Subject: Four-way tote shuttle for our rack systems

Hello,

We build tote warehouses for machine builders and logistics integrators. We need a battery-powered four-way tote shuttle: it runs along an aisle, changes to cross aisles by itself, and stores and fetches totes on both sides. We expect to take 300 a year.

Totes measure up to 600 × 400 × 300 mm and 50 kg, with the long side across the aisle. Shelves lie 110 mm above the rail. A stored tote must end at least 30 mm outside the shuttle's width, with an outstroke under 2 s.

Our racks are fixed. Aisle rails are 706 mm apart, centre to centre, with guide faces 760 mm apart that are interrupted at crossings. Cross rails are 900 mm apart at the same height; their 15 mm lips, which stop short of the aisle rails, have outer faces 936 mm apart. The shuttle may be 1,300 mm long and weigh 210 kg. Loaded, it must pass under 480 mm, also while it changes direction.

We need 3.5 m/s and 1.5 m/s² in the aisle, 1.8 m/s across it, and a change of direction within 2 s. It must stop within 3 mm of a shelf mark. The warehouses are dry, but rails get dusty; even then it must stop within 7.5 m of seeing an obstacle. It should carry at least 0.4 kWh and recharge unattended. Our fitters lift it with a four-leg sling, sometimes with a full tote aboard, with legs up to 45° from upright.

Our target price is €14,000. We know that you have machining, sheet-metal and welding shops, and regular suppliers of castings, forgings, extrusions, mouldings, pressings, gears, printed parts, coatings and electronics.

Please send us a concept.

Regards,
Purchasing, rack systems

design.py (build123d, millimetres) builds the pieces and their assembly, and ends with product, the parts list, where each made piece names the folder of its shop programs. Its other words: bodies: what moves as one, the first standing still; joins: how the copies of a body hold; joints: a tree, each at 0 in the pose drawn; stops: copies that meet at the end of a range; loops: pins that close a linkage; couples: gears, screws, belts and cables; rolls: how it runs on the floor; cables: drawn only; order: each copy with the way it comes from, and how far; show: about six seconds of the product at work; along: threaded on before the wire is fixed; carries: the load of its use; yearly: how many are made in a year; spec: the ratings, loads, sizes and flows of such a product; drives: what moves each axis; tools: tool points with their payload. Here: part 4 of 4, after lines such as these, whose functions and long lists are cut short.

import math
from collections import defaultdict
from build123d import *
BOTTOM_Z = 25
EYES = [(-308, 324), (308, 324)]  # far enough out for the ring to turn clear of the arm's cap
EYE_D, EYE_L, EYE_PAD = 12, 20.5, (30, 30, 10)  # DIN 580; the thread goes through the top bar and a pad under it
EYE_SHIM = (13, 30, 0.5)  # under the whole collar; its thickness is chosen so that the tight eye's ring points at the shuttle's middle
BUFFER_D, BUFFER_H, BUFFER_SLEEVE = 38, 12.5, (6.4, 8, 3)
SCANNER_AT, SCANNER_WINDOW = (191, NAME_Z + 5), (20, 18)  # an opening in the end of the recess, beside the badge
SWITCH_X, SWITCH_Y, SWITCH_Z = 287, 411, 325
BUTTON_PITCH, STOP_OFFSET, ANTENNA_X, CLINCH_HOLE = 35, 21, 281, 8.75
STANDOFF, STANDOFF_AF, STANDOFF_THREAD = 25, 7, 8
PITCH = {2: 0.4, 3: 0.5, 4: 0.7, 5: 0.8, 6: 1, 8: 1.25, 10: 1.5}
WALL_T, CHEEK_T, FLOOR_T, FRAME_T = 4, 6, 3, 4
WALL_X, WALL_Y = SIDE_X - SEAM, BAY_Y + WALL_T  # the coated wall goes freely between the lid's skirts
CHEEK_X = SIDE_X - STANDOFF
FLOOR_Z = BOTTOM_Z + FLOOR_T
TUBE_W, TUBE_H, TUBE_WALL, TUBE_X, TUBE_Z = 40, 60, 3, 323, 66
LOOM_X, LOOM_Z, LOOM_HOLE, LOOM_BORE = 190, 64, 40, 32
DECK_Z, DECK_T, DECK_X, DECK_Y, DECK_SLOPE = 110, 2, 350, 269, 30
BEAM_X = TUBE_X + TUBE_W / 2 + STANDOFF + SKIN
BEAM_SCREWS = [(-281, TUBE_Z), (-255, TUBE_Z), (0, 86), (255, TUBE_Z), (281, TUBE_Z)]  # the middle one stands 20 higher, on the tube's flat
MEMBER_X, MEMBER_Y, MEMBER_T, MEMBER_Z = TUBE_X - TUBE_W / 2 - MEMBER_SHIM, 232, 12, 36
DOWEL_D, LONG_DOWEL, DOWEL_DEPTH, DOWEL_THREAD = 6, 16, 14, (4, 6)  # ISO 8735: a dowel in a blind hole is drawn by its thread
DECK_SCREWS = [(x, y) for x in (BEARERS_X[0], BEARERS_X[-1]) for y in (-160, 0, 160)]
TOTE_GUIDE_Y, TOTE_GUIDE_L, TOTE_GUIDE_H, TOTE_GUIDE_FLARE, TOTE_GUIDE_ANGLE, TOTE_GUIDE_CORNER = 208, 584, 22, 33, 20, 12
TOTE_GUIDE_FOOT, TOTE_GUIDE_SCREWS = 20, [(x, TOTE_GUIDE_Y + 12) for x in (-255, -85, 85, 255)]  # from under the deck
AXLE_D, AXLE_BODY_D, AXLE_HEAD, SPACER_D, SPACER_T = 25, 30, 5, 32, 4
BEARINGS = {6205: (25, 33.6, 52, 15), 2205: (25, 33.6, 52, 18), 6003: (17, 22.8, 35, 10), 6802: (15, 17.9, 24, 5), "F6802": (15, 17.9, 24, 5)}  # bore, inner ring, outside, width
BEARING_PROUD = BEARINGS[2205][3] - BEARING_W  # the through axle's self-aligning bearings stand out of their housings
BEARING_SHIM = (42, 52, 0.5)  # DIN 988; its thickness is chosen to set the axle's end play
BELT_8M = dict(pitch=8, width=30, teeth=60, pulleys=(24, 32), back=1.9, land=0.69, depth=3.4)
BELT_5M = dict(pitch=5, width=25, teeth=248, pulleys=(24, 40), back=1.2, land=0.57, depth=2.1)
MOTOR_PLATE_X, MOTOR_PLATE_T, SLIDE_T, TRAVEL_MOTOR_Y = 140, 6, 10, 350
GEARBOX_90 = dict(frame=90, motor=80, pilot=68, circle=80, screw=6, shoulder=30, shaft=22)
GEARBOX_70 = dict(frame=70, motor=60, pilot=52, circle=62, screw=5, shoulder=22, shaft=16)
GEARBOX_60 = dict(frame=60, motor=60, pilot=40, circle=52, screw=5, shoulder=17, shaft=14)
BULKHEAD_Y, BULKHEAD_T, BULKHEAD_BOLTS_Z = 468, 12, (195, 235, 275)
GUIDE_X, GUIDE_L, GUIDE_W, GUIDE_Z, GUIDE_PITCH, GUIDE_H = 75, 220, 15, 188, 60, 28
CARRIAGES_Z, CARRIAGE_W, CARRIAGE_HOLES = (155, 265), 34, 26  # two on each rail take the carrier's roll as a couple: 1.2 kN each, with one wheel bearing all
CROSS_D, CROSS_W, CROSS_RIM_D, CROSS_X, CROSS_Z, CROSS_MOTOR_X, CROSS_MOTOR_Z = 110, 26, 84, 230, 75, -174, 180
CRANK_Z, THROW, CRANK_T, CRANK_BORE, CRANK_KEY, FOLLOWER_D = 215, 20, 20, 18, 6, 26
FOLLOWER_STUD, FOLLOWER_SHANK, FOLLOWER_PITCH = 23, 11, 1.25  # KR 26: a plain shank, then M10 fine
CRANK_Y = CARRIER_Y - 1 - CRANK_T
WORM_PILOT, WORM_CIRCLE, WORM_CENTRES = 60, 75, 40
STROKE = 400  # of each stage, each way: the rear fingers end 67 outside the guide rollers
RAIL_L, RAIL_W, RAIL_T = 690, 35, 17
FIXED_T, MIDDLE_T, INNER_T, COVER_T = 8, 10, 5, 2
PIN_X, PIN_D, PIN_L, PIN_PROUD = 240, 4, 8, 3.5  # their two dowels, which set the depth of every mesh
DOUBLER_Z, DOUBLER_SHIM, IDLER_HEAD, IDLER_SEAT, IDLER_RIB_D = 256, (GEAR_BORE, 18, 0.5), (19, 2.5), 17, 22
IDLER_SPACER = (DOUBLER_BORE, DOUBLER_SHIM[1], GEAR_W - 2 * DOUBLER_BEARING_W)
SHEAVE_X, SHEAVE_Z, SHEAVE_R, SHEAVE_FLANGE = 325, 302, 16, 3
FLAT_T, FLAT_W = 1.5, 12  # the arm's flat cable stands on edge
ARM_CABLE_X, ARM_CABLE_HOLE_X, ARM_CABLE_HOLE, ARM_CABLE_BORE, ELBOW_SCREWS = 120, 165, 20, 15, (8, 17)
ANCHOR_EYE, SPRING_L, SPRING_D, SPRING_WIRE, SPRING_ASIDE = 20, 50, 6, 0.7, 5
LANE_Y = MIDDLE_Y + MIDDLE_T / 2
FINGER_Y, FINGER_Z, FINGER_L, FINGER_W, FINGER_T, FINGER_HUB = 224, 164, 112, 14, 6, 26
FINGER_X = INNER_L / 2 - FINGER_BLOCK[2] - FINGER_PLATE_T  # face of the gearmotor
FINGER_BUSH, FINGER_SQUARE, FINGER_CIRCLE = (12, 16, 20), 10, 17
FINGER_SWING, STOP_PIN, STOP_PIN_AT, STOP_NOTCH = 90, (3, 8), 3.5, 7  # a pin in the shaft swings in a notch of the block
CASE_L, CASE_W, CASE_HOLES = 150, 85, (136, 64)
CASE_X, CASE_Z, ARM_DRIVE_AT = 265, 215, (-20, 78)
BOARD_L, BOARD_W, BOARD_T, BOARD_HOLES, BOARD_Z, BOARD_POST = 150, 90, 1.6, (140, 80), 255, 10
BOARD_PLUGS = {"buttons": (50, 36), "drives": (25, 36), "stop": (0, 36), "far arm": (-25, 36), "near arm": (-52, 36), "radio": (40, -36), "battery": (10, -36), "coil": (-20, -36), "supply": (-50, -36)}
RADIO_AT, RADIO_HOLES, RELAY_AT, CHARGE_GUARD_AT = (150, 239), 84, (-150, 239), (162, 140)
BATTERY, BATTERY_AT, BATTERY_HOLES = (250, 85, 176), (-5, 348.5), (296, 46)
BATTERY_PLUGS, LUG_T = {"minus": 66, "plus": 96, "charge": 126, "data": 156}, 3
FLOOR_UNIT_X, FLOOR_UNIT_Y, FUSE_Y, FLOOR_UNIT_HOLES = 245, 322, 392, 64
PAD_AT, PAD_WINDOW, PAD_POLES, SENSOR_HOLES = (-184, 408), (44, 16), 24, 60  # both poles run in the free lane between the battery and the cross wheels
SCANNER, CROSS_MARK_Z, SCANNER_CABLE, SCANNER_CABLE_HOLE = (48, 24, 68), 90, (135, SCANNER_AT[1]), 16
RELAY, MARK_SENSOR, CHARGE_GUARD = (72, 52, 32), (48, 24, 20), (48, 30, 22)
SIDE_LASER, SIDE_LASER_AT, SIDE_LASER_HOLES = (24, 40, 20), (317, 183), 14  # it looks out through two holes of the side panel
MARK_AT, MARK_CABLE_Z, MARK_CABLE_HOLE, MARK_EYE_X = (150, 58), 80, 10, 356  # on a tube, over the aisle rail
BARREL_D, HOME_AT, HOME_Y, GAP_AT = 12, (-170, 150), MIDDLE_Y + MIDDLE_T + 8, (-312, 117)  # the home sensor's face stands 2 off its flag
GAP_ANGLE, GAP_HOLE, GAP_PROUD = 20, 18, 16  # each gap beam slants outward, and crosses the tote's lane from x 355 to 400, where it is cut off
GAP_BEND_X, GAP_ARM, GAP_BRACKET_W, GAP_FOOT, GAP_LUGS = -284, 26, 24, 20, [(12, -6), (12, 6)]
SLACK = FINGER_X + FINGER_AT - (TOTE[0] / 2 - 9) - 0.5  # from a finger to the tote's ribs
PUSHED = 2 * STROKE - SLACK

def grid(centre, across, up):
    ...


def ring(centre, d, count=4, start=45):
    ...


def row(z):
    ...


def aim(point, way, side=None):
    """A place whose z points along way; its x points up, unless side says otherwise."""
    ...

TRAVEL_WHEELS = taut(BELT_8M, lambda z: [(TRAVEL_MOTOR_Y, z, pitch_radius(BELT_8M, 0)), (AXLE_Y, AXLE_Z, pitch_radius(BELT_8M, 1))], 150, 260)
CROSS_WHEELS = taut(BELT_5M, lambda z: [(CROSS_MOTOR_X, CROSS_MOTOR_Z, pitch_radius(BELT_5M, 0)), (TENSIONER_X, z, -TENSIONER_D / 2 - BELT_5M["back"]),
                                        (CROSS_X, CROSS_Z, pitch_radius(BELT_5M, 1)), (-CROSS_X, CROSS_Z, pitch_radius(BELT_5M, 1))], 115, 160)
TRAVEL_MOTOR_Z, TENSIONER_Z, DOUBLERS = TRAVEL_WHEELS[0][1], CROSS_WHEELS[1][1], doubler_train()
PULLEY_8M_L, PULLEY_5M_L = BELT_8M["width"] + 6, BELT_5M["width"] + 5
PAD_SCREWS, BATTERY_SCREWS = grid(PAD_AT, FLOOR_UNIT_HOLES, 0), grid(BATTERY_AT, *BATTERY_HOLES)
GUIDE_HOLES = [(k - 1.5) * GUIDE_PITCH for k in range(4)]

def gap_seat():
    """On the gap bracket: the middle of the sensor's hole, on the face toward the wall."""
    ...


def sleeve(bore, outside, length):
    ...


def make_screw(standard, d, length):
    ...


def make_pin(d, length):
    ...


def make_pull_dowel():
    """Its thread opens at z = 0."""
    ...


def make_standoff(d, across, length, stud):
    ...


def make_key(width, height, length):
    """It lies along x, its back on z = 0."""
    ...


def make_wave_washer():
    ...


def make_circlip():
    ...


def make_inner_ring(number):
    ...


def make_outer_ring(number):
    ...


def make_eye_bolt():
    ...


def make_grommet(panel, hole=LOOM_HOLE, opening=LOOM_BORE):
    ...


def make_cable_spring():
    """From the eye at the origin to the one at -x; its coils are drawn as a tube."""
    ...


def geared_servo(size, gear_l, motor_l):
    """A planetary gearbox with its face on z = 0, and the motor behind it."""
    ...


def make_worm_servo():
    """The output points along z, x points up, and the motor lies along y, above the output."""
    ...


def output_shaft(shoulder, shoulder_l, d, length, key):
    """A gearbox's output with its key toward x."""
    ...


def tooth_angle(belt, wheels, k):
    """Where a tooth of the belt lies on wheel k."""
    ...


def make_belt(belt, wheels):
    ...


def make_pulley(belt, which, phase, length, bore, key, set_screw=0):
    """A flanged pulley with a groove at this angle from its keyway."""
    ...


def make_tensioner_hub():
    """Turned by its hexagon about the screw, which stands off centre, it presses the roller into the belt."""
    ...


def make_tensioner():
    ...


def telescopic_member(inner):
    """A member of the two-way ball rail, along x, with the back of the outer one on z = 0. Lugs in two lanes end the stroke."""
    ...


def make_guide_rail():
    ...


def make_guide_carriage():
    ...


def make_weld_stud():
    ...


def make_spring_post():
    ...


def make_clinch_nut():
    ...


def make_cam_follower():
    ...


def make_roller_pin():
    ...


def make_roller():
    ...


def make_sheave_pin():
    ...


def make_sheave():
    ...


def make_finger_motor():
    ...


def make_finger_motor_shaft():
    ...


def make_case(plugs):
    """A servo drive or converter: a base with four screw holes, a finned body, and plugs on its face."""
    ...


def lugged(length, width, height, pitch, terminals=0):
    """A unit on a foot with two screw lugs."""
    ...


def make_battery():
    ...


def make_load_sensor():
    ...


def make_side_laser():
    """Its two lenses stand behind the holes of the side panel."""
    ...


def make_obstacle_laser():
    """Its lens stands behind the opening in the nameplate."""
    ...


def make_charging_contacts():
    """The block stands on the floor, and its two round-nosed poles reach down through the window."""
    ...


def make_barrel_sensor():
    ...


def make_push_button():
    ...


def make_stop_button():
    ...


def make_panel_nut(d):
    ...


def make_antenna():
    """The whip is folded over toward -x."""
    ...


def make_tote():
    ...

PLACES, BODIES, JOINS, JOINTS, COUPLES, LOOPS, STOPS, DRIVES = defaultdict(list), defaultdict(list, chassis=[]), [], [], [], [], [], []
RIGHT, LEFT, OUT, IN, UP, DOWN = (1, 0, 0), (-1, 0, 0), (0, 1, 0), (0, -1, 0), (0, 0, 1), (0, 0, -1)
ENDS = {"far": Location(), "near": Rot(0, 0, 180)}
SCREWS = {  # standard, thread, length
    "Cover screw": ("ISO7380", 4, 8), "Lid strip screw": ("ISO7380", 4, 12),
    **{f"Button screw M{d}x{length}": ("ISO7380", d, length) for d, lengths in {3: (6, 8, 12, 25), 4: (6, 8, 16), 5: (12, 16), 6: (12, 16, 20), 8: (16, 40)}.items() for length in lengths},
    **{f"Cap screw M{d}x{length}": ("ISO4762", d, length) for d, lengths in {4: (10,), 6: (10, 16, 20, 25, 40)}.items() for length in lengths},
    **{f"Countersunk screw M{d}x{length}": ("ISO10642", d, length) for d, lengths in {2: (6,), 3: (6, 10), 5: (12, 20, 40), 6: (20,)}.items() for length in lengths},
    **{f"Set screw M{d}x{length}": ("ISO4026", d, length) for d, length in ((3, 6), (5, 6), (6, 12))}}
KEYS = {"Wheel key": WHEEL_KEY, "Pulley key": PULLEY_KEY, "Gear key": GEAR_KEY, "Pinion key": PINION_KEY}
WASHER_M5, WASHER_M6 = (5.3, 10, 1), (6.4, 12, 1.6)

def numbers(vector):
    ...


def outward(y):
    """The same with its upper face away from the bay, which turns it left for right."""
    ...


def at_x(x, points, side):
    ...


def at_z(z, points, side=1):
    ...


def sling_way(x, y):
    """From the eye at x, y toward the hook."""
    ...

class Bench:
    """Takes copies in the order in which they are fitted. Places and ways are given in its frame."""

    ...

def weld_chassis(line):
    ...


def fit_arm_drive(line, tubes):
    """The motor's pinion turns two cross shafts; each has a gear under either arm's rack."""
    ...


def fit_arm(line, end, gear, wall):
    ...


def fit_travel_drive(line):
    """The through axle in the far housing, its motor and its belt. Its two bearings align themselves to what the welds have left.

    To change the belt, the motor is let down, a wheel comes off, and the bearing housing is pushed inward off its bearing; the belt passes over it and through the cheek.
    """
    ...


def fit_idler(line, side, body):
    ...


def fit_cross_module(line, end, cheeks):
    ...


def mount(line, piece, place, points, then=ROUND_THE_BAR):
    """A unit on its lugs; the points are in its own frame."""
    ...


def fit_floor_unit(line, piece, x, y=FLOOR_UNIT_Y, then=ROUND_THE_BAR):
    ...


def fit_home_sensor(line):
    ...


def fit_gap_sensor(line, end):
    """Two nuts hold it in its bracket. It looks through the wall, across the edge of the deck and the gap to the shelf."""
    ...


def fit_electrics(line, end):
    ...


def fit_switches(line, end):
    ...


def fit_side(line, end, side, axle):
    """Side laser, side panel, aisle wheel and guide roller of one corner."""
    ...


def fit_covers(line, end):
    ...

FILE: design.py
def assemble():
    line, wheels = Bench(), []
    housings, tubes = weld_chassis(line)
    for side in (-1, 1):
        line.put("Tube grommet", aim((TUBE_X + side * (TUBE_W / 2 - TUBE_WALL), MARK_AT[0], MARK_CABLE_Z), (side, 0, 0)), travel=20)
    gears = fit_arm_drive(line, tubes)
    line.put("Deck", Pos(0, 0, DECK_Z), travel=260)
    line.screws("Countersunk screw M3x10", at_z(DECK_Z, DECK_SCREWS))
    mount(line, "Mark sensor", aim((TUBE_X + TUBE_W / 2, *MARK_AT), RIGHT, OUT), grid((0, 0), SENSOR_HOLES, 0), ())
    for end, frame in ENDS.items():
        half, over_the_floor = line.at(frame), lambda side: [(0, 0, 20), (-10 * side, 0, 0), (0, 0, 330)]
        half.screws("Beam standoff", at_x(TUBE_X + TUBE_W / 2, BEAM_SCREWS, 1))
        half.put("Side beam", Pos(BEAM_X, 0, 0), RIGHT)
        half.screws("Button screw M3x6", at_x(BEAM_X, BEAM_SCREWS, 1))
        fit_arm(half, end, gears[end], housings[end]["wall"])
        half.put("Tote guide", outward(TOTE_GUIDE_Y), IN, 30, [(0, 0, 260)])
        half.screws("Button screw M3x6", at_z(DECK_Z - DECK_T, TOTE_GUIDE_SCREWS, -1))
        fit_gap_sensor(half, end)
        axles = {-1: "travel", 1: "travel"} if end == "far" else {-1: "right idler", 1: "left idler"}
        if end == "far":
            mount(half, "Arm drive", aim((ARM_DRIVE_AT[0], WALL_Y, ARM_DRIVE_AT[1]), OUT, LEFT), grid((0, 0), *CASE_HOLES))
            fit_home_sensor(half)
            fit_floor_unit(half, "Braking resistor", FLOOR_UNIT_X)
            fit_travel_drive(half)
        else:
            fit_floor_unit(half, "Contactor", FLOOR_UNIT_X)
            fit_floor_unit(half, "Distribution block", -FLOOR_UNIT_X)
            for side, body in axles.items():
                fit_idler(half, side, body)
            fit_floor_unit(half, "Fuse holder", FLOOR_UNIT_X, FUSE_Y, over_the_floor(1))
            fit_floor_unit(half, "Charging contacts", *PAD_AT, over_the_floor(-1))
        fit_electrics(half, end)
        fit_cross_module(half, end, housings[end])
        fit_switches(half, end)
        for side, body in axles.items():
            wheels.append([body, fit_side(half, end, side, body)])
        if end == "near":
            half.put("Battery", Pos(*BATTERY_AT, BOTTOM_Z - LUG_T), DOWN, BATTERY[2] + 20)
            half.screws("Button screw M6x12", at_z(BOTTOM_Z - LUG_T, BATTERY_SCREWS, -1))
        fit_covers(half, end)
    line.at(body="tote").put("Tote", Pos(0, 0, DECK_Z), travel=280)
    line.joint("tote", "slide", (0, 0, DECK_Z), RIGHT, range=[-PUSHED, PUSHED], loose=True, after={f"{end} {side} finger": FINGER_SWING for end in ENDS for side in ("left", "right")})
    return line.steps, wheels


ORDER, WHEELS = assemble()


# ======== The pieces: how each is built, what it is made of or bought as

TEAL, STEEL, ALUMINIUM, STAINLESS, C45, ALLOY, SHEET = "#25696b", "mild steel S235", "aluminium 6061-T6", "stainless steel 304", "steel C45", "alloy steel 42CrMo4", "steel DC01"
PIECES, BUILDERS = {}, {}


def made(material, finish, *names):
    for name in names:
        folder = name.lower().replace(" ", "_")
        PIECES[name], BUILDERS[name] = {"folder": folder, "material": material, "finish": finish}, globals()["make_" + folder]


def bought(name, sold_as, builder, *sizes, **facts):
    PIECES[name], BUILDERS[name] = {"bought": sold_as, **facts}, lambda: builder(*sizes)


def thread(d, start, end, male=False, pitch=None):
    return {"male": male, "d": d, "pitch": pitch or PITCH[d], "from": list(start), "to": list(end)}


def tapped(points, d, top, bottom):
    return [thread(d, (x, y, top), (x, y, bottom)) for x, y in points]


made(STEEL, TEAL + " paint", "Far floor", "Near floor", "Inner wall", "Cheek", "End frame", "Top bar", "Eye pad", "Connecting tube", "Motor plate")
made(SHEET, TEAL + " paint", "Near lid", "Far lid", "Lid strip", "End panel", "Side panel")
made(SHEET, "black paint", "Button bracket", "Stop bracket", "Antenna bracket", "Gap bracket")
made(STAINLESS, "stainless steel", "Deck", "Tote guide", "Side beam", "Arm cap", "Inner cover", "Cable ledge", "Sheave guard", "Finger plate", "Finger cap", "End washer", "Member shim", "Bulkhead shim")
made(ALLOY, "blackened steel", "Finger shaft", "Motor pinion", "Gear")  # from quenched and tempered bar
made(ALLOY, "zinc steel", "Finger", "Mirrored finger")  # from quenched and tempered plate
made(ALUMINIUM, "aluminium", "Cross member", "Deck bearer", "Bearing housing", "Wheel core", "Cross wheel core", "Wheel disc", "Roller block", "Left roller block", "Bulkhead",
     "Fixed plate", "Middle plate", "Inner plate", "Finger block", "Motor slide", "Cross roller block")
made(C45, "blackened steel", "Drive axle", "Stub axle", "Cross axle", "Wheel spacer", "Bearing spacer", "Crank", "Pinion", "Idler pinion", "Rack", "Cross shaft", "Doubler shaft", "Idler shaft", "Wheel carrier")
made("TPU", "#2b7f86 plastic", "Wheel tyre", "Cross wheel tyre", "Buffer")
made("acrylic", "#333333 plastic", "Nameplate")
made("FR4", "green", "Control board")
made("PA12", "black plastic", "Cable elbow")
made(STAINLESS, "stainless steel", "Cable anchor")

for screw, (standard, d, length) in SCREWS.items():
    bought(screw, f"{standard} M{d}x{length}", make_screw, standard, d, length, finish=TEAL + " paint" if screw in ("Cover screw", "Lid strip screw") else "stainless steel" if standard == "ISO7380" else "zinc steel")
SPECIAL_BEARINGS = {2205: ("self-aligning ball bearing 2205-2RS, 25 x 52 x 18", dict(inner=50, outer=110)), "F6802": ("flanged ball bearing F6802-2RS, 15 x 24 x 5", dict(inner=3, outer=5))}
for number in BEARINGS:
    for which, builder in (("inner", make_inner_ring), ("outer", make_outer_ring)):
        if number in SPECIAL_BEARINGS:
            sold_as, grams = SPECIAL_BEARINGS[number]
            bought(f"Bearing {number} {which} ring", sold_as, builder, number, material="bearing steel", finish="ground steel", grams=grams[which])
        else:
            bought(f"Bearing {number} {which} ring", f"BEARING {number}", builder, number)
for key, size in KEYS.items():
    bought(key, "parallel key DIN6885 A {} x {} x {}, steel C45".format(*size), make_key, *size, material=C45, finish="bright steel", grams=round(math.prod(size) * 0.0075, 1))
bought("Finger bush", "sintered bronze bush {} x {} x {}".format(*FINGER_BUSH), sleeve, FINGER_BUSH[0], FINGER_BUSH[1] + 0.04, FINGER_BUSH[2],  # outside s7, in a seat H7
       material="sintered bronze", finish="bronze", grams=12)
for shim, (bore, outside, length), grams in [("Doubler shim", DOUBLER_SHIM, 0.3), ("Idler spacer", IDLER_SPACER, 1.1)]:  # each touches the inner ring only
    bought(shim, f"shim ring {bore} x {outside} x {length}, steel", sleeve, bore + 0.1, outside - 0.2, length, material="steel", finish="bright steel", grams=grams)
bought("Bearing shim", "shim ring {} x {} x {}, steel, DIN 988".format(*BEARING_SHIM), sleeve, BEARING_SHIM[0], BEARING_SHIM[1] - 0.2, BEARING_SHIM[2], material="steel", finish="bright steel", grams=3)
bought("Buffer sleeve", "spacer sleeve {} x {} x {}, steel".format(*BUFFER_SLEEVE), sleeve, *BUFFER_SLEEVE, material="steel", finish="zinc steel", grams=0.4)
bought("Wheel shim", "shim ring 25 x 32 x 1, steel", sleeve, AXLE_D + 0.1, SPACER_D, SPACER_T - BEARING_PROUD, material="steel", finish="bright steel", grams=2.5)
bought("Wave spring", "wave spring washer for bearing 6202, 34.6 x 29 x 0.4, 60 N", make_wave_washer, material="spring steel", finish="bright steel", grams=0.878, flexible=True)  # a 6003 has the same seat
bought("Washer", "ISO7089 M6", sleeve, *WASHER_M6)
bought("Rail washer", "ISO7089 M5", sleeve, *WASHER_M5)
bought("Clinch nut", "CLINCH M6", make_clinch_nut)
bought("Panel stud", "capacitor-discharge collar weld stud 5.5, head 9, for 4 mm keyholes, steel", make_weld_stud, material="mild steel S235", finish="copper", grams=1.8)

for pin, size in {"Dowel": (DOWEL_D, FIXED_T + WALL_T), "Small dowel": (PIN_D, PIN_L), "Stop pin": STOP_PIN}.items():
    bought(pin, "ISO2338 {}x{}".format(*size), make_pin, *size)
bought("Long dowel", f"hardened pull dowel pin ISO 8735 {DOWEL_D} x {LONG_DOWEL}, tapped M{DOWEL_THREAD[0]}, with air flat", make_pull_dowel, material="hardened steel", finish="ground steel", grams=2.8,
       threads=tapped([(0, 0)], DOWEL_THREAD[0], 0, DOWEL_THREAD[1]))
bought("Circlip", "shaft circlip DIN 471 14 x 1, groove 13.4 x 1.1", make_circlip, material="spring steel", finish="blackened steel", grams=0.65)
bought("Standoff", "male-female hexagon standoff M4 x 25 + 8, 7 across flats, steel", make_standoff, 4, STANDOFF_AF, STANDOFF, STANDOFF_THREAD, material="steel", finish="zinc steel", grams=8,
       threads=[thread(4, (0, 0, -1.05), (0, 0, -STANDOFF_THREAD), True), thread(4, (0, 0, STANDOFF), (0, 0, STANDOFF - 8))])
for post, length, metal, finish, grams in [("Board standoff", BOARD_POST, "brass", "brass", 2), ("Beam standoff", STANDOFF, "steel", "zinc steel", 5), ("Cover standoff", STANDOFF, "steel", "zinc steel", 5)]:
    bought(post, f"male-female hexagon standoff M3 x {length} + 6, 5.5 across flats, {metal}", make_standoff, 3, 5.5, length, 6, material=metal, finish=finish, grams=grams,
           threads=[thread(3, (0, 0, -0.75), (0, 0, -6), True), thread(3, (0, 0, length), (0, 0, length - 6))])
bought("Eye bolt", "eye bolt DIN 580 M12, steel C15E, for each eye 340 kg upright and 240 kg at 45 degrees in the ring's plane", make_eye_bolt,
       material="forged steel C15E", finish="zinc steel", grams=160, threads=[thread(EYE_D, (0, 0, -EYE_L), (0, 0, 0), True, 1.75)])
bought("Eye bolt shim", "shim ring {} x {} x {}, steel".format(*EYE_SHIM), sleeve, *EYE_SHIM, material="steel", finish="bright steel", grams=2)
for grommet, panel, hole, bore, grams in [("Grommet", WALL_T, LOOM_HOLE, LOOM_BORE, 5), ("Member grommet", MEMBER_T, LOOM_HOLE, LOOM_BORE, 10), ("Arm grommet", WALL_T, ARM_CABLE_HOLE, ARM_CABLE_BORE, 2),
                                          ("Tube grommet", TUBE_WALL, MARK_CABLE_HOLE, 6, 0.6), ("Bulkhead grommet", BULKHEAD_T, SCANNER_CABLE_HOLE, 12, 2)]:
    bought(grommet, f"rubber grommet, open, for a {hole} mm hole, {hole} x {bore}, {panel} mm panel", make_grommet, panel, hole, bore, material="rubber", finish="black rubber", grams=grams)
bought("Cable spring", f"extension spring {SPRING_WIRE} x {SPRING_D}, free length 32, 10 N at {SPRING_L}", make_cable_spring, material="stainless steel 304", finish="stainless steel", grams=1.8)
bought("Spring post", "spring post for extension springs, M4, 22 long, steel", make_spring_post, material="steel", finish="zinc steel", grams=6, threads=[thread(4, (0, 0, -6), (0, 0, 0), True)])

TRAVEL_MOTOR = "servo gear motor 48 V 1 kW 3000 rpm, 80 frame, with brake, encoder and 5:1 planetary gearbox, size 90, reinforced output bearings for 4.2 kN radial"
ARM_MOTOR = "servo gear motor 48 V 400 W 3000 rpm, 60 frame, with brake, absolute encoder and 10:1 planetary gearbox"
CROSS_MOTOR = "servo gear motor 48 V 400 W 3000 rpm, 60 frame, with brake, encoder and 5:1 planetary gearbox, size 70, reinforced output bearings for 2.8 kN radial"
LIFT_MOTOR = "servo worm gear motor 48 V 400 W, size 40, 50:1, with brake and absolute encoder"
FINGER_MOTOR = "planetary gear motor 22 mm, 24 V, 60 rpm, 0.5 N m, with 5 V absolute PWM encoder on the output"
MOTOR, SHAFT = dict(material="aluminium and steel", finish="black paint"), dict(material=C45, finish="steel")
for motor, sold_as, size, lengths, output, grams in [("Travel motor", TRAVEL_MOTOR, GEARBOX_90, (90, 185), (10, 36, (6, 28)), (6700, 270)),
                                                     ("Arm motor", ARM_MOTOR, GEARBOX_60, (62, 116), (5, 30, (5, 25)), (2550, 80)),
                                                     ("Cross motor", CROSS_MOTOR, GEARBOX_70, (50, 116), (8, 28, (5, 25)), (3000, 130))]:
    bought(motor, sold_as, geared_servo, size, *lengths, **MOTOR, grams=grams[0], threads=tapped(ring((0, 0), size["circle"]), size["screw"], 0, -12))
    bought(motor + " shaft", sold_as, output_shaft, size["shoulder"], output[0], size["shaft"], *output[1:], **SHAFT, grams=grams[1])
bought("Lift motor", LIFT_MOTOR, make_worm_servo, **MOTOR, grams=3700, threads=tapped(ring((0, 0), WORM_CIRCLE), 6, 0, -12))
bought("Lift motor shaft", LIFT_MOTOR, output_shaft, 25, CRANK_Y - BULKHEAD_Y, CRANK_BORE, CRANK_T - 0.5, (CRANK_KEY, 18), **SHAFT, grams=190)  # the plug-in shaft of its hollow output, ordered to length
bought("Finger motor", FINGER_MOTOR, make_finger_motor, material="steel", finish="steel", grams=95, threads=tapped(grid((0, 0), 0, FINGER_CIRCLE), 2, 0, -5))
bought("Finger motor shaft", FINGER_MOTOR, make_finger_motor_shaft, **SHAFT, grams=2)

PULLEY, RUBBER = dict(material="aluminium 6061", finish="aluminium"), dict(material="rubber", finish="black rubber")
# The travel belt drives and brakes the whole shuttle. A standard belt has the same sizes, but is too weak to take its place.
bought("Travel belt", "timing belt HTD 8M, 30 wide, endless, 480 long, 60 teeth, high-power grade with fibre-reinforced teeth, for 1.5 kN of working pull", make_belt, BELT_8M, TRAVEL_WHEELS, **RUBBER, grams=80)
bought("Cross belt", "timing belt HTD 5M, 25 wide, endless, 1240 long, 248 teeth", make_belt, BELT_5M, CROSS_WHEELS, **RUBBER, grams=105)
bought("Travel motor pulley", "timing pulley HTD 8M, 24 teeth, 30 mm belt, bore 22, keyway", make_pulley, BELT_8M, 0, tooth_angle(BELT_8M, TRAVEL_WHEELS, 0) - 90, PULLEY_8M_L, GEARBOX_90["shaft"], 6, 6, **PULLEY, grams=215,
       threads=[thread(6, (13.8, 0, PULLEY_8M_L / 2), (26.4, 0, PULLEY_8M_L / 2))])
bought("Travel axle pulley", "timing pulley HTD 8M, 32 teeth, 30 mm belt, bore 30, keyway", make_pulley, BELT_8M, 1, tooth_angle(BELT_8M, TRAVEL_WHEELS, 1) - 90, PULLEY_8M_L, AXLE_BODY_D, 8, 6, **PULLEY, grams=390,
       threads=[thread(6, (18.3, 0, PULLEY_8M_L / 2), (36.5, 0, PULLEY_8M_L / 2))])
bought("Cross motor pulley", "timing pulley HTD 5M, 24 teeth, 25 mm belt, bore 16, keyway", make_pulley, BELT_5M, 0, 0, PULLEY_5M_L, GEARBOX_70["shaft"], 5, 5, **PULLEY, grams=64,
       threads=[thread(5, (10.3, 0, PULLEY_5M_L / 2), (16.3, 0, PULLEY_5M_L / 2))])
bought("Cross axle pulley", "timing pulley HTD 5M, 40 teeth, 25 mm belt, bore 25, keyway", make_pulley, BELT_5M, 1, 0, PULLEY_5M_L, AXLE_D, 8, **PULLEY, grams=195)
TENSIONER = "eccentric belt tensioner, smooth roller 48 x 28 on two ball bearings, throw 5, for an M8 screw"
bought("Tensioner hub", TENSIONER, make_tensioner_hub, material="steel", finish="zinc steel", grams=105)
bought("Tensioner", TENSIONER, make_tensioner, material="aluminium on steel", finish="aluminium", grams=135)

ARM_RAIL = f"two-way telescopic ball rail slide 35 x 17 x 690, stroke {STROKE} each way, tapped M5, with two dowel holes"
GUIDE = f"profile rail and two carriages 15, standard, {GUIDE_L} long, tapped from below, 11.4 kN each"
ROLLER, SHEAVE = "polyurethane guide roller 44 x 20 on a ball bearing, stud M10", "flanged roller 38 x 14 for flat cable, on a ball bearing, stud M5"
HARD = dict(material="bearing steel", finish="ground steel")
bought("Arm rail", ARM_RAIL, telescopic_member, False, **HARD, grams=1150, threads=tapped(row(0), 5, 0, 4))
bought("Arm slider", ARM_RAIL, telescopic_member, True, **HARD, grams=950, threads=tapped(row(0), 5, RAIL_T, 6.5))
bought("Guide rail", GUIDE, make_guide_rail, **HARD, grams=320, threads=tapped([(x, 0) for x in GUIDE_HOLES], 5, 0, 9))
bought("Guide carriage", GUIDE, make_guide_carriage, **HARD, grams=180, threads=tapped(grid((0, 0), CARRIAGE_HOLES, CARRIAGE_HOLES), 4, GUIDE_H, GUIDE_H - 5))
bought("Cam follower", "cam follower needle bearing 26 x 12, stud M10 x 1.25", make_cam_follower, **HARD, grams=62,
       threads=[thread(10, (0, 0, -FOLLOWER_STUD), (0, 0, -FOLLOWER_SHANK), True, FOLLOWER_PITCH)])
bought("Guide roller pin", ROLLER, make_roller_pin, material="steel", finish="zinc steel", grams=45, threads=[thread(10, (0, 0, -18), (0, 0, 0), True)])
bought("Guide roller", ROLLER, make_roller, material="polyurethane on steel", finish="#2b7f86 plastic", grams=80)
bought("Sheave pin", SHEAVE, make_sheave_pin, material="steel", finish="zinc steel", grams=14, threads=[thread(5, (0, 0, -10), (0, 0, 0), True)])
bought("Sheave", SHEAVE, make_sheave, material="acetal", finish="black plastic", grams=12)

CASE, PLASTIC = dict(material="aluminium", finish="dark grey paint"), dict(material="PA6 V0", finish="black plastic")
bought("Battery", "lithium iron phosphate battery 48 V 12 Ah, 100 A peak, with protection board, thermistor, charging port, switch input and CAN", make_battery, material="steel case", finish="#2d4f8f paint", grams=6000)
bought("Travel drive", "servo drive 48 V 25 A, 75 A peak, CANopen, with safe torque off, brake output and chopper", make_case, 5, **CASE, grams=650)
bought("Arm drive", "servo drive 48 V 10 A, 30 A peak, CANopen, with safe torque off and brake output", make_case, 5, **CASE, grams=500)
bought("Two-axis drive", "two-axis servo drive 48 V 2 x 10 A, 30 A peak, CANopen, with safe torque off and brake outputs", make_case, 6, **CASE, grams=650)
bought("Converter", "DC-DC converter 48 V to 24 V 150 W, fused input", make_case, 2, **CASE, grams=500)
bought("Braking resistor", "braking resistor 2.5 ohm 100 W in an aluminium case", lugged, 52, 36, 28, FLOOR_UNIT_HOLES, 2, material="aluminium", finish="aluminium", grams=150)
bought("Distribution block", "two-pole distribution terminal block 100 A, with fused ways of 50 A and 2 x 25 A", lugged, 52, 36, 40, FLOOR_UNIT_HOLES, 6, **PLASTIC, grams=140)
bought("Contactor", "DC contactor 100 A, 24 V coil, with mirror contact, and a precharge resistor that is switched with the coil", lugged, 42, 38, 56, FLOOR_UNIT_HOLES, 2, **PLASTIC, grams=200)
bought("Fuse holder", "fuse holder with bolt-down fuse 58 V 60 A", lugged, 52, 22, 20, FLOOR_UNIT_HOLES, 2, **PLASTIC, grams=45)
bought("Radio", "WLAN client module 24 V 4 W, two antenna sockets, RS-485 port", lugged, 72, 52, 24, RADIO_HOLES, 3, **CASE, grams=160)
bought("Safety relay", "two-channel safety relay 24 V, two instant and four delayed contacts 3 A, delay 3.5 s, monitored reset", lugged, *RELAY, RADIO_HOLES, 4, material="PA6 V0", finish="yellow plastic", grams=180)
bought("Charge guard", "ideal diode module 60 V 25 A, with fuse 25 A", lugged, *CHARGE_GUARD, FLOOR_UNIT_HOLES, 2, **CASE, grams=70)
bought("Obstacle laser", "infrared laser obstacle scanner 24 V, 12 m, 60 degree field, CANopen", make_obstacle_laser, **PLASTIC, grams=130)
bought("Side laser", "laser distance sensor 24 V, 4 m, switching and analogue outputs", make_side_laser, **PLASTIC, grams=35)
bought("Mark sensor", "photoelectric sensor 24 V for rail marks, 150 mm", lugged, *MARK_SENSOR, SENSOR_HOLES, **PLASTIC, grams=35)
bought("Charging contacts", "sprung charging contact block, two poles with 6 mm of travel, 60 V 20 A", make_charging_contacts, material="PA6 V0 and copper", finish="black plastic", grams=90)
bought("Load sensor", "photoelectric sensor 24 V, diffuse, 300 mm", make_load_sensor, **PLASTIC, grams=15)
for sensor, sold_as in [("Home sensor", "inductive proximity sensor M12 x 1, 24 V, 4 mm"), ("Gap sensor", "photoelectric sensor M12 x 1, 24 V, diffuse, background suppressed beyond 250 mm")]:
    bought(sensor, sold_as, make_barrel_sensor, material="brass", finish="nickel", grams=25, threads=[thread(BARREL_D, (0, 0, -36), (0, 0, 0), True, 1)])
bought("Home sensor nut", "panel nut M12 x 1", make_panel_nut, BARREL_D, material="brass", finish="nickel", grams=2, threads=[thread(BARREL_D, (0, 0, 0), (0, 0, 3), pitch=1)])
for switch, sold_as, builder, d, grams in [("Push button", "metal push button switch 19 mm, flush, two poles, 24 V 2 A", make_push_button, 19, 22),
                                           ("Stop button", "emergency stop switch 22 mm, stainless head 30, twist release, 2 NC, 24 V 3 A", make_stop_button, 22, 55)]:
    bought(switch, sold_as, builder, material="stainless steel", finish="stainless steel", grams=grams, threads=[thread(d, (0, 0, -20), (0, 0, 0), True, 1)])
    bought(switch + " nut", f"panel nut M{d} x 1", make_panel_nut, d, material="brass", finish="nickel", grams=3, threads=[thread(d, (0, 0, 0), (0, 0, 3), pitch=1)])
bought("Antenna", "folding WLAN antenna 2.4 and 5 GHz, stud M6", make_antenna, material="TPE", finish="black plastic", grams=15, threads=[thread(6, (0, 0, -8), (0, 0, 0), True)])  # the stud is its coaxial base
bought("Tote", "stacking crate 550 x 390 x 250", make_tote, material="PP", finish="#1747cf plastic", grams=2100, prop=True)


# ======== Wiring
# 48 V: battery, 60 A fuse, contactor, distribution block; 75 A peak for a second, in cores of 10 mm2. The first button on the lid wakes the battery.
#   50 A way, 6 mm2: travel drive (25 A, 75 peak): travel motor, its brake and encoder by one hybrid cable; braking resistor; load sensor, aisle mark sensor, one side laser.
#   25 A way, 2.5 mm2, one for each housing: two-axis drive (2 x 10 A, 30 peak): lift and cross motors, their brakes and encoders; obstacle laser, gap sensor, cross mark sensor, side lasers.
#   The far way also feeds the arm drive (10 A, 30 peak): arm motor, its brake and encoder; home sensor.
#   The charging contacts (20 A, 2.5 mm2) reach the battery's charging port through the charge guard: its diode leaves the bare poles dead, and it has a fuse of 25 A.
# 24 V, 5 A: converter, fed ahead of the contactor by cores of 6 mm2, to a 10 A plug of the control board. There fuses of 1 A feed the board and the radio (0.2 A), and fuses of 2 A
#   the drives' logic and the sensors with the CAN cable (1 A), and four finger motors (0.3 A each, limited to 0.6), which share a flat cable to each arm with their encoders.
#   A fuse of 3 A feeds the safety relay with the contactor's coil and all six brakes (2.3 A). The radio talks to the board over RS-485.
# 5 V, 0.1 A: a regulator and a fuse of its own feed the finger encoders, through a resetting fuse and a low-drop blocking diode for each arm. In the flat cable a ground core lies between
#   them and the motors' cores. Each signal reaches the controller through a divider, a filter and a clamp, which bear 24 V from a chafed core.
# The stop button's two contacts are the two channels of the safety relay. At once it cuts the fingers and opens every drive's quick-stop input.
#   Only the far axle brakes, with half the weight on it, so the quick stop's ramp is 2 m/s2: 2 s and 4 m from 4 m/s, on a friction of 0.45. On a dusty rail (0.3) the wheels
#   slide, and the stop takes 2.9 s and 5.7 m. The safety distance is 6.5 m, with 0.2 s to respond; the obstacle laser's stop field is as long, and its range is 12.
#   After 3.5 s, whatever any program does, it opens both safe-torque-off channels of every drive, the brakes' supply and the contactor's coil, and the spring brakes fall in.
#   The third button resets it, through the contactor's mirror contact.
# The shuttle travels only with the home sensor on its flag and both gap sensors clear: a tote then lies within the walls (x 355), or beyond x 398, clear of the rollers.
#   The side lasers see whether a shelf's place is free, and look ahead in cross travel.
CABLES = []
LIVE, POWER, MOTOR_LEAD, SIGNAL, SAFETY = "red rubber", "black rubber", "orange plastic", "grey plastic", "yellow plastic"


def far(*points, body="chassis"):
    return [(body, Vector(p)) for p in points]


def near(*points, body="chassis"):
    return [(body, Vector(-x, -y, z)) for x, y, z in points]


def cable(d, finish, corners, sheave=None):
    """Straight runs from corner to corner, with bends of three diameters; on the body named as sheave they follow the sheave."""
    points = [p for _, p in corners]
    runs = [b - a for a, b in zip(points, points[1:])]
    room = [run.length / (1 if k in (0, len(runs) - 1) else 2) - 0.05 for k, run in enumerate(runs)]
    through = [[corners[0][0], numbers(points[0]), numbers(runs[0].normalized())]]
    for k, (body, p) in enumerate(corners[1:-1]):
        a, b = runs[k].normalized(), runs[k + 1].normalized()
        reach = min((SHEAVE_R if body == sheave else 3.2 * d) * max(math.tan(math.radians(a.get_angle(b) / 2)), 0.4), room[k], room[k + 1])
        through += [[body, numbers(p - a * reach), numbers(a)], [body, numbers(p + b * reach), numbers(b)]]
    CABLES.append({"d": d, "finish": finish, "through": through + [[corners[-1][0], numbers(points[-1]), numbers(runs[-1].normalized())]]})


def board_plug(name, y):
    """From a plug of the control board straight out to y."""
    x, z = BOARD_PLUGS[name]
    return [(-x, WALL_Y + BOARD_POST + 9, BOARD_Z + z), (-x, y, BOARD_Z + z)]


def drive_plug(side, z, y):
    """From y straight in to a plug of the drive on that side of the wall."""
    return [(side * (CASE_X - 20), y, CASE_Z + z), (side * (CASE_X - 20), WALL_Y + 41, CASE_Z + z)]


def arm_plug(x, y):
    return [(ARM_DRIVE_AT[0] + x, y, ARM_DRIVE_AT[1] - 20), (ARM_DRIVE_AT[0] + x, WALL_Y + 41, ARM_DRIVE_AT[1] - 20)]


def under_deck(dx, dz):
    """From the near housing to the far one, through the grommets on the left."""
    return near((LOOM_X + dx, 328, LOOM_Z + dz)) + far((-LOOM_X - dx, 320, LOOM_Z + dz))


def battery_plug(name, x):
    """From a plug of the battery straight out to x."""
    z = BOTTOM_Z - LUG_T + BATTERY_PLUGS[name]
    return [(BATTERY_AT[0] + BATTERY[0] / 2 + 8, BATTERY_AT[1], z), (x, BATTERY_AT[1], z)]


def terminal(k, z, y):
    """From a terminal of the distribution block up to z, and out to y."""
    x = (2.5 - k) * 52 / 6 - FLOOR_UNIT_X
    return [(x, FLOOR_UNIT_Y, FLOOR_Z + 46), (x, FLOOR_UNIT_Y, z), (x, y, z)]


def relay_plug(k, y):
    """From a terminal of the safety relay straight out to y."""
    z = RELAY_AT[1] + (k - 1.5) * RELAY[0] / 4
    return [(RELAY_AT[0], WALL_Y + RELAY[2] + 6, z), (RELAY_AT[0], y, z)]


def guard_plug(side, y):
    """From y straight in to a terminal of the charge guard."""
    z = CHARGE_GUARD_AT[1] + side * CHARGE_GUARD[0] / 4
    return [(CHARGE_GUARD_AT[0], y, z), (CHARGE_GUARD_AT[0], WALL_Y + CHARGE_GUARD[2] + 6, z)]


def side_laser_lead(side, y):
    """From the top of a side laser, in through the cheek's window."""
    x, (at, z) = side * (CHEEK_X + SIDE_LASER[2] / 2), SIDE_LASER_AT
    return [(x, at, z + SIDE_LASER[1] / 2), (x, at, 236), (x, y, 236), (side * 290, y, 236)]


def gap_lead():
    """Straight out of the back of a gap sensor."""
    seat = aim((GAP_BEND_X, WALL_Y, GAP_AT[1]), OUT, RIGHT) * gap_seat()
    return [tuple((seat * Pos(0, 0, behind - GAP_PROUD)).position) for behind in (44, 60)]


cable(7, LIVE, near(*battery_plug("plus", 185), (232, 392, 118), (232, 392, 54)))  # battery to fuse
cable(7, LIVE, near((258, 392, 54), (258, 392, 124), (255.5, 322, 124), (255.5, 322, 90)))  # fuse to contactor
cable(7, LIVE, near((234.5, 322, 90), (234.5, 322, 130), (170, 398, 130), (150, 398, 58), (-200, 398, 58), *terminal(0, 100, 375)[::-1]))  # contactor to block
cable(7, POWER, near(*battery_plug("minus", 160), (160, 398, 48), (-205, 398, 48), *terminal(1, 100, 375)[::-1]))
cable(8, POWER, near((*PAD_AT, FLOOR_Z + 14), (*PAD_AT, 70), (130, PAD_AT[1], 70), *guard_plug(-1, 384)))  # charging contacts to guard
cable(8, POWER, near(*guard_plug(1, BATTERY_AT[1])[::-1], battery_plug("charge", 0)[0]))
cable(6, LIVE, near((258, 392, 54), (258, 392, 150), *drive_plug(1, -10, 385)))  # to the converter
cable(6, POWER, near(*battery_plug("minus", 178), (200, 372, 170), *drive_plug(1, -16, 372)))
cable(5, POWER, near(*drive_plug(1, 10, 362)[::-1], *board_plug("supply", 362)[::-1]))
cable(8, POWER, near(*terminal(2, 112, 385), *drive_plug(-1, -50, 385)))
cable(8, POWER, near(*terminal(3, 104, 384), (-LOOM_X + 4, 384, 56)) + far((LOOM_X - 4, 330, 56), (95, 332, 56), (60, 384, 50), *arm_plug(-40, 384)))
for k, finish, dx, dz in [(4, POWER, -4, 4), (5, LIVE, 4, -2)]:  # to the travel drive
    cable(6, finish, near(*terminal(k, 100, 374), (-LOOM_X - dx, 374, LOOM_Z + dz)) + far((LOOM_X + dx, 320, LOOM_Z + dz), (236 + dx, 352, 108), (245, 380 + dx, 122), *drive_plug(1, -40 + dx, 380 + dx)))
cable(8, POWER, far(*drive_plug(-1, -50, 366)[::-1], (-225, 366, 58), *arm_plug(-40, 366)))
cable(5, POWER, far(*drive_plug(1, 20, 358)[::-1], (258, 358, 88), (258, FLOOR_UNIT_Y, 88), (258, FLOOR_UNIT_Y, 62)))  # braking resistor
cable(12, MOTOR_LEAD, far(*drive_plug(1, 40, 378)[::-1], (190, 372, 309), (-115, TRAVEL_MOTOR_Y, 309), (-115, TRAVEL_MOTOR_Y, TRAVEL_MOTOR_Z + 50)))
cable(8, MOTOR_LEAD, far(*arm_plug(-20, 376)[::-1], (-LOOM_X, 376, 55), (-LOOM_X, -68, 55), (-135, -68, 65), (-40, -68, 65)))
cable(4, SIGNAL, near(*battery_plug("data", 150), (150, 348, 219), *board_plug("battery", 348)[::-1]))
cable(3, SIGNAL, near(*battery_plug("data", 142), (142, 392, 226), (-225, 392, 226), (-SWITCH_X, SWITCH_Y - BUTTON_PITCH, 262), (-SWITCH_X, SWITCH_Y - BUTTON_PITCH, SWITCH_Z - 36)))  # wake button
cable(4, SIGNAL, near(*board_plug("coil", 374), (212, 374, 219), (212, 374, 60), (245, 362, 60), (245, 341, 60)))
cable(5, SIGNAL, near(*board_plug("drives", 368), (-245, 368, 291), *drive_plug(-1, -10, 368)))
cable(5, SIGNAL, near(*board_plug("drives", 358), (198, 358, 291)) + under_deck(8, 0) + far((-213, 320, 120), (-213, 320, 205), (-213, 365, 205), *drive_plug(-1, -10, 365)))
cable(5, SIGNAL, far(*drive_plug(-1, -10, 396)[::-1], (-245, 396, 304), (245, 396, 304), *drive_plug(1, 0, 396)))
cable(5, SIGNAL, far(*drive_plug(-1, -10, 356)[::-1], (-240, 356, 46), *arm_plug(0, 356)))
cable(5, SAFETY, near(*board_plug("stop", 378), *relay_plug(3, 378)[::-1]))
cable(5, SAFETY, near(*relay_plug(2, 378), (190, 378, 248), (190, 328, 190)) + under_deck(0, 0) + far((-190, 320, 262), (-225, 410, 255), (-SWITCH_X, SWITCH_Y + STOP_OFFSET, 255), (-SWITCH_X, SWITCH_Y + STOP_OFFSET, SWITCH_Z - 44)))
cable(3, SAFETY, near(*relay_plug(3, 386), (-225, SWITCH_Y + BUTTON_PITCH, 258), (-SWITCH_X, SWITCH_Y + BUTTON_PITCH, 258), (-SWITCH_X, SWITCH_Y + BUTTON_PITCH, SWITCH_Z - 36)))  # reset
cable(4, SAFETY, near(*relay_plug(0, 350), (-100, 362, 207), (206, 366, 207), (206, 366, 70), (245, 356, 70), (245, 341, 70)))  # mirror contact
# Quick stop, safe torque off and the brakes' supply, from the relay to every drive
cable(6, SAFETY, near(*relay_plug(1, 378), (-222, 378, 230), *drive_plug(-1, -30, 378)))
cable(6, SAFETY, near(*relay_plug(1, 386), (198, 386, 230), (195, 328, 180)) + under_deck(5, 8) + far((-212, 328, 110), (-212, 328, 185), (-214, 372, 185), *drive_plug(-1, -30, 372)))
cable(6, SAFETY, far(*drive_plug(-1, -30, 404)[::-1], (-245, 404, 310), (245, 404, 310), *drive_plug(1, -20, 404)))
cable(6, SAFETY, far(*drive_plug(-1, -30, 384)[::-1], (-245, 384, 140), (-232, 364, 110), (-232, 364, 38), (20, 364, 38), *arm_plug(40, 364)))
cable(4, SIGNAL, near(*board_plug("radio", 384), (150, 384, 215), (150, 327, 215)))
cable(3, POWER, near((150, 327, 263), (150, 360, 263), (ANTENNA_X, SWITCH_Y, 263), (ANTENNA_X, SWITCH_Y, SWITCH_Z - 8)))
cable(3, POWER, near((150, 327, 239), (150, 350, 239), (186, 350, 239)) + under_deck(-4, 8) + far((-186, 320, 284), (-150, 398, 294), (ANTENNA_X, 398, 294), (ANTENNA_X, SWITCH_Y, 294), (ANTENNA_X, SWITCH_Y, SWITCH_Z - 8)))
cable(4, SIGNAL, far((MARK_EYE_X, MARK_AT[0], MARK_AT[1] + MARK_SENSOR[1] / 2), (MARK_EYE_X, MARK_AT[0], MARK_CABLE_Z), (260, MARK_AT[0], MARK_CABLE_Z), (200, 190, 68), (200, 322, 68), (217, 322, 120),
                     (217, 322, 210), (217, 370, 210), *drive_plug(1, -5, 370)))  # aisle mark sensor
cable(4, SIGNAL, far((HOME_AT[0], HOME_Y + 44, HOME_AT[1]), (HOME_AT[0], 333, HOME_AT[1]), (0, 350, 132), *arm_plug(20, 358)))  # home sensor
cable(4, SIGNAL, far(*side_laser_lead(1, 356), *drive_plug(1, 5, 356)))
cable(4, SIGNAL, near(*side_laser_lead(1, 389), (-215, 389, 240), *drive_plug(-1, 14, 389)))
cable(4, SIGNAL, far((109, 42.5, 89), (109, 42.5, 72), (196, 120, 72), (196, 316, 72), (213, 316, 120), (213, 316, 215), (213, 365, 215), *drive_plug(1, 0, 365)))  # load sensor
for y in (SWITCH_Y - BUTTON_PITCH, SWITCH_Y, SWITCH_Y + BUTTON_PITCH):
    cable(3, SIGNAL, near(*board_plug("buttons", 348), (-225, y, 268), (-SWITCH_X, y, 268), (-SWITCH_X, y, SWITCH_Z - 36)))
for end, half in (("far", far), ("near", near)):
    cable(8, MOTOR_LEAD, half(*drive_plug(-1, 50, 364)[::-1], (-245, 364, 321), (191, 376, 321), (191, BULKHEAD_Y - 35, 321), (191, BULKHEAD_Y - 35, 295)))  # lift motor
    cable(8, MOTOR_LEAD, half(*drive_plug(-1, 30, 440)[::-1]) + half((CROSS_MOTOR_X, 440, 280), (CROSS_MOTOR_X, 352, 280), (CROSS_MOTOR_X, 352, CROSS_MOTOR_Z + 40), body=f"{end} carrier"))
    cable(5, SIGNAL, half((SCANNER_AT[0] - SCANNER[0] / 2, 494, SCANNER_AT[1]), *[(SCANNER_CABLE[0], y, SCANNER_CABLE[1]) for y in (494, 428)], (-100, 428, 150), (-100, 428, 240), (-215, 428, 240),
                          *drive_plug(-1, 10, 384)))  # obstacle laser
    cable(4, SIGNAL, half((0, 458, CROSS_MARK_Z + MARK_SENSOR[1] / 2), (0, 458, 150), (-100, 436, 150), (-100, 436, 232), (-215, 436, 232), *drive_plug(-1, 6, 376)))  # cross mark sensor
    cable(4, SIGNAL, half(*gap_lead(), (-290, 360, 160), (-275, 360, 225), *drive_plug(-1, 10, 360)))  # gap sensor
    cable(4, SIGNAL, half(*side_laser_lead(-1, 356), *drive_plug(-1, 14, 356)))

    # The arm's flat cable, made for constant flexing, runs from the sprung anchor round the sheave on the middle stage to the elbow, so that its length stays the same over the stroke.
    side = 1 if end == "far" else -1
    arm = lambda body, *points: [(body, Vector(x, side * y, z)) for x, y, z in points]
    feed = near(*board_plug("near arm", 340)) if end == "near" else near(*board_plug("far arm", 342), (182, 342, 291)) + under_deck(-8, 0) + far((-182, 326, 120), (-182, 326, 270))
    motor = lambda x: [(x, FINGER_Y, 200), (x, FINGER_Y, FINGER_Z + 10)]
    cable(FLAT_T, POWER, feed + arm("chassis", (-ARM_CABLE_HOLE_X, 340, SHEAVE_Z), (-ARM_CABLE_HOLE_X, LANE_Y + SHEAVE_R, SHEAVE_Z))
          + arm(f"{end} middle", (SHEAVE_X + SHEAVE_R, LANE_Y + SHEAVE_R, SHEAVE_Z), (SHEAVE_X + SHEAVE_R, LANE_Y - SHEAVE_R, SHEAVE_Z))
          + arm(f"{end} inner", (-ARM_CABLE_X, LANE_Y - SHEAVE_R, SHEAVE_Z), (-ARM_CABLE_X, FINGER_Y, SHEAVE_Z), *motor(59 - FINGER_X)), f"{end} middle")
    cable(3, POWER, arm(f"{end} inner", *motor(59 - FINGER_X)[::-1], *motor(FINGER_X - 59)))

def copies(name):
    piece = BUILDERS[name]()
    return [place * piece for place in PLACES[name]]


if __name__ == "__main__":
    assembly = Compound(children=[
        *copies("Far floor"),  # Far floor
        *copies("Near floor"),  # Near floor
        *copies("Inner wall"),  # Inner wall
        *copies("Cheek"),  # Cheek
        *copies("End frame"),  # End frame
        *copies("Top bar"),  # Top bar
        *copies("Eye pad"),  # Eye pad
        *copies("Connecting tube"),  # Connecting tube
        *copies("Motor plate"),  # Motor plate
        *copies("Near lid"),  # Near lid
        *copies("Far lid"),  # Far lid
        *copies("Lid strip"),  # Lid strip
        *copies("End panel"),  # End panel
        *copies("Side panel"),  # Side panel
        *copies("Button bracket"),  # Button bracket
        *copies("Stop bracket"),  # Stop bracket
        *copies("Antenna bracket"),  # Antenna bracket
        *copies("Gap bracket"),  # Gap bracket
        *copies("Deck"),  # Deck
        *copies("Tote guide"),  # Tote guide
        *copies("Side beam"),  # Side beam
        *copies("Arm cap"),  # Arm cap
        *copies("Inner cover"),  # Inner cover
        *copies("Cable ledge"),  # Cable ledge
        *copies("Sheave guard"),  # Sheave guard
        *copies("Finger plate"),  # Finger plate
        *copies("Finger cap"),  # Finger cap
        *copies("End washer"),  # End washer
        *copies("Member shim"),  # Member shim
        *copies("Bulkhead shim"),  # Bulkhead shim
        *copies("Finger shaft"),  # Finger shaft
        *copies("Motor pinion"),  # Motor pinion
        *copies("Gear"),  # Gear
        *copies("Finger"),  # Finger
        *copies("Mirrored finger"),  # Mirrored finger
        *copies("Cross member"),  # Cross member
        *copies("Deck bearer"),  # Deck bearer
        *copies("Bearing housing"),  # Bearing housing
        *copies("Wheel core"),  # Wheel core
        *copies("Cross wheel core"),  # Cross wheel core
        *copies("Wheel disc"),  # Wheel disc
        *copies("Roller block"),  # Roller block
        *copies("Left roller block"),  # Left roller block
        *copies("Bulkhead"),  # Bulkhead
        *copies("Fixed plate"),  # Fixed plate
        *copies("Middle plate"),  # Middle plate
        *copies("Inner plate"),  # Inner plate
        *copies("Finger block"),  # Finger block
        *copies("Motor slide"),  # Motor slide
        *copies("Cross roller block"),  # Cross roller block
        *copies("Drive axle"),  # Drive axle
        *copies("Stub axle"),  # Stub axle
        *copies("Cross axle"),  # Cross axle
        *copies("Wheel spacer"),  # Wheel spacer
        *copies("Bearing spacer"),  # Bearing spacer
        *copies("Crank"),  # Crank
        *copies("Pinion"),  # Pinion
        *copies("Idler pinion"),  # Idler pinion
        *copies("Rack"),  # Rack
        *copies("Cross shaft"),  # Cross shaft
        *copies("Doubler shaft"),  # Doubler shaft
        *copies("Idler shaft"),  # Idler shaft
        *copies("Wheel carrier"),  # Wheel carrier
        *copies("Wheel tyre"),  # Wheel tyre
        *copies("Cross wheel tyre"),  # Cross wheel tyre
        *copies("Buffer"),  # Buffer
        *copies("Nameplate"),  # Nameplate
        *copies("Control board"),  # Control board
        *copies("Cable elbow"),  # Cable elbow
        *copies("Cable anchor"),  # Cable anchor
        *copies("Cover screw"),  # Cover screw
        *copies("Lid strip screw"),  # Lid strip screw
        *copies("Button screw M3x6"),  # Button screw M3x6
        *copies("Button screw M3x8"),  # Button screw M3x8
        *copies("Button screw M3x12"),  # Button screw M3x12
        *copies("Button screw M3x25"),  # Button screw M3x25
        *copies("Button screw M4x6"),  # Button screw M4x6
        *copies("Button screw M4x8"),  # Button screw M4x8
        *copies("Button screw M4x16"),  # Button screw M4x16
        *copies("Button screw M5x12"),  # Button screw M5x12
        *copies("Button screw M5x16"),  # Button screw M5x16
        *copies("Button screw M6x12"),  # Button screw M6x12
        *copies("Button screw M6x16"),  # Button screw M6x16
        *copies("Button screw M6x20"),  # Button screw M6x20
        *copies("Button screw M8x16"),  # Button screw M8x16
        *copies("Button screw M8x40"),  # Button screw M8x40
        *copies("Cap screw M4x10"),  # Cap screw M4x10
        *copies("Cap screw M6x10"),  # Cap screw M6x10
        *copies("Cap screw M6x16"),  # Cap screw M6x16
        *copies("Cap screw M6x20"),  # Cap screw M6x20
        *copies("Cap screw M6x25"),  # Cap screw M6x25
        *copies("Cap screw M6x40"),  # Cap screw M6x40
        *copies("Countersunk screw M2x6"),  # Countersunk screw M2x6
        *copies("Countersunk screw M3x6"),  # Countersunk screw M3x6
        *copies("Countersunk screw M3x10"),  # Countersunk screw M3x10
        *copies("Countersunk screw M5x12"),  # Countersunk screw M5x12
        *copies("Countersunk screw M5x20"),  # Countersunk screw M5x20
        *copies("Countersunk screw M5x40"),  # Countersunk screw M5x40
        *copies("Countersunk screw M6x20"),  # Countersunk screw M6x20
        *copies("Set screw M3x6"),  # Set screw M3x6
        *copies("Set screw M5x6"),  # Set screw M5x6
        *copies("Set screw M6x12"),  # Set screw M6x12
        *copies("Bearing 6205 inner ring"),  # Bearing 6205 inner ring
        *copies("Bearing 6205 outer ring"),  # Bearing 6205 outer ring
        *copies("Bearing 2205 inner ring"),  # Bearing 2205 inner ring
        *copies("Bearing 2205 outer ring"),  # Bearing 2205 outer ring
        *copies("Bearing 6003 inner ring"),  # Bearing 6003 inner ring
        *copies("Bearing 6003 outer ring"),  # Bearing 6003 outer ring
        *copies("Bearing 6802 inner ring"),  # Bearing 6802 inner ring
        *copies("Bearing 6802 outer ring"),  # Bearing 6802 outer ring
        *copies("Bearing F6802 inner ring"),  # Bearing F6802 inner ring
        *copies("Bearing F6802 outer ring"),  # Bearing F6802 outer ring
        *copies("Wheel key"),  # Wheel key
        *copies("Pulley key"),  # Pulley key
        *copies("Gear key"),  # Gear key
        *copies("Pinion key"),  # Pinion key
        *copies("Doubler shim"),  # Doubler shim
        *copies("Idler spacer"),  # Idler spacer
        *copies("Finger bush"),  # Finger bush
        *copies("Bearing shim"),  # Bearing shim
        *copies("Buffer sleeve"),  # Buffer sleeve
        *copies("Wheel shim"),  # Wheel shim
        *copies("Wave spring"),  # Wave spring
        *copies("Washer"),  # Washer
        *copies("Rail washer"),  # Rail washer
        *copies("Clinch nut"),  # Clinch nut
        *copies("Panel stud"),  # Panel stud
        *copies("Dowel"),  # Dowel
        *copies("Long dowel"),  # Long dowel
        *copies("Small dowel"),  # Small dowel
        *copies("Stop pin"),  # Stop pin
        *copies("Circlip"),  # Circlip
        *copies("Standoff"),  # Standoff
        *copies("Board standoff"),  # Board standoff
        *copies("Beam standoff"),  # Beam standoff
        *copies("Cover standoff"),  # Cover standoff
        *copies("Eye bolt"),  # Eye bolt
        *copies("Eye bolt shim"),  # Eye bolt shim
        *copies("Grommet"),  # Grommet
        *copies("Member grommet"),  # Member grommet
        *copies("Arm grommet"),  # Arm grommet
        *copies("Tube grommet"),  # Tube grommet
        *copies("Bulkhead grommet"),  # Bulkhead grommet
        *copies("Cable spring"),  # Cable spring
        *copies("Spring post"),  # Spring post
        *copies("Travel motor"),  # Travel motor
        *copies("Travel motor shaft"),  # Travel motor shaft
        *copies("Arm motor"),  # Arm motor
        *copies("Arm motor shaft"),  # Arm motor shaft
        *copies("Cross motor"),  # Cross motor
        *copies("Cross motor shaft"),  # Cross motor shaft
        *copies("Lift motor"),  # Lift motor
        *copies("Lift motor shaft"),  # Lift motor shaft
        *copies("Finger motor"),  # Finger motor
        *copies("Finger motor shaft"),  # Finger motor shaft
        *copies("Travel belt"),  # Travel belt
        *copies("Cross belt"),  # Cross belt
        *copies("Travel motor pulley"),  # Travel motor pulley
        *copies("Travel axle pulley"),  # Travel axle pulley
        *copies("Cross motor pulley"),  # Cross motor pulley
        *copies("Cross axle pulley"),  # Cross axle pulley
        *copies("Tensioner hub"),  # Tensioner hub
        *copies("Tensioner"),  # Tensioner
        *copies("Arm rail"),  # Arm rail
        *copies("Arm slider"),  # Arm slider
        *copies("Guide rail"),  # Guide rail
        *copies("Guide carriage"),  # Guide carriage
        *copies("Cam follower"),  # Cam follower
        *copies("Guide roller pin"),  # Guide roller pin
        *copies("Guide roller"),  # Guide roller
        *copies("Sheave pin"),  # Sheave pin
        *copies("Sheave"),  # Sheave
        *copies("Battery"),  # Battery
        *copies("Travel drive"),  # Travel drive
        *copies("Arm drive"),  # Arm drive
        *copies("Two-axis drive"),  # Two-axis drive
        *copies("Converter"),  # Converter
        *copies("Braking resistor"),  # Braking resistor
        *copies("Distribution block"),  # Distribution block
        *copies("Contactor"),  # Contactor
        *copies("Fuse holder"),  # Fuse holder
        *copies("Radio"),  # Radio
        *copies("Safety relay"),  # Safety relay
        *copies("Charge guard"),  # Charge guard
        *copies("Obstacle laser"),  # Obstacle laser
        *copies("Side laser"),  # Side laser
        *copies("Mark sensor"),  # Mark sensor
        *copies("Charging contacts"),  # Charging contacts
        *copies("Load sensor"),  # Load sensor
        *copies("Home sensor"),  # Home sensor
        *copies("Gap sensor"),  # Gap sensor
        *copies("Home sensor nut"),  # Home sensor nut
        *copies("Push button"),  # Push button
        *copies("Push button nut"),  # Push button nut
        *copies("Stop button"),  # Stop button
        *copies("Stop button nut"),  # Stop button nut
        *copies("Antenna"),  # Antenna
        *copies("Tote"),  # Tote
    ])

FRONT_FINGERS, LIFTS, CROSS = ("far right finger", "near right finger"), ("far lift", "near lift"), ("far cross travel", "near cross travel")
SHOW = [
    ({"travel": 300}, 1),
    ({"near middle": SLACK / 2, **dict.fromkeys(FRONT_FINGERS, FINGER_SWING)}, 0.4),
    ({"near middle": STROKE, "tote": PUSHED}, 1),
    ({"near middle": 0}, 0.8),
    ({"near middle": STROKE}, 0.8),
    (dict.fromkeys(FRONT_FINGERS, 0), 0.3),
    ({"near middle": STROKE - SLACK}, 0.3),
    ({"near middle": -SLACK / 2, "tote": 0}, 1),
    ({"near middle": 0, **dict.fromkeys(LIFTS, 90)}, 0.6),
    (dict.fromkeys(CROSS, 360), 0.6),
    (dict.fromkeys(LIFTS, 0), 0.5)]

product = {
    "name": "Four-way tote shuttle",
    "yearly": 300,
    "pieces": PIECES,
    "bodies": dict(BODIES),
    "joins": JOINS,
    "joints": JOINTS,
    "stops": STOPS,
    "loops": LOOPS,
    "couples": COUPLES,
    "drives": DRIVES,
    "rolls": {"along": [0, 1, 0], "wheels": WHEELS, "driven_by": "travel"},
    "tools": [{"on": f"Inner plate-{k}", "at": [0, side * FINGER_Y, FINGER_Z], "payload_kg": 25} for k, side in ((1, 1), (2, -1))],  # both arms slide one tote of 50 kg; deck and shelf bear its weight
    "carries": [{"on": ["Deck-1"], "newtons": 500}],
    "cables": CABLES,
    "order": ORDER,
    "show": [{"move": move, "seconds": seconds} for move, seconds in SHOW],
    "spec": {"size": [760, 1145, 382], "grams": 170000, "volts": 48, "watts": 1000,  # watts: the largest motor's rating, as the axes work in turn
             "loads": [{"on": "Finger-1", "newtons": 100, "way": [1, 0, 0]},  # two fingers slide 50 kg
                       {"on": "Eye bolt-1", "newtons": 1650, "way": sling_way(*EYES[0])}]},  # two legs of the sling bear the shuttle and its tote
}
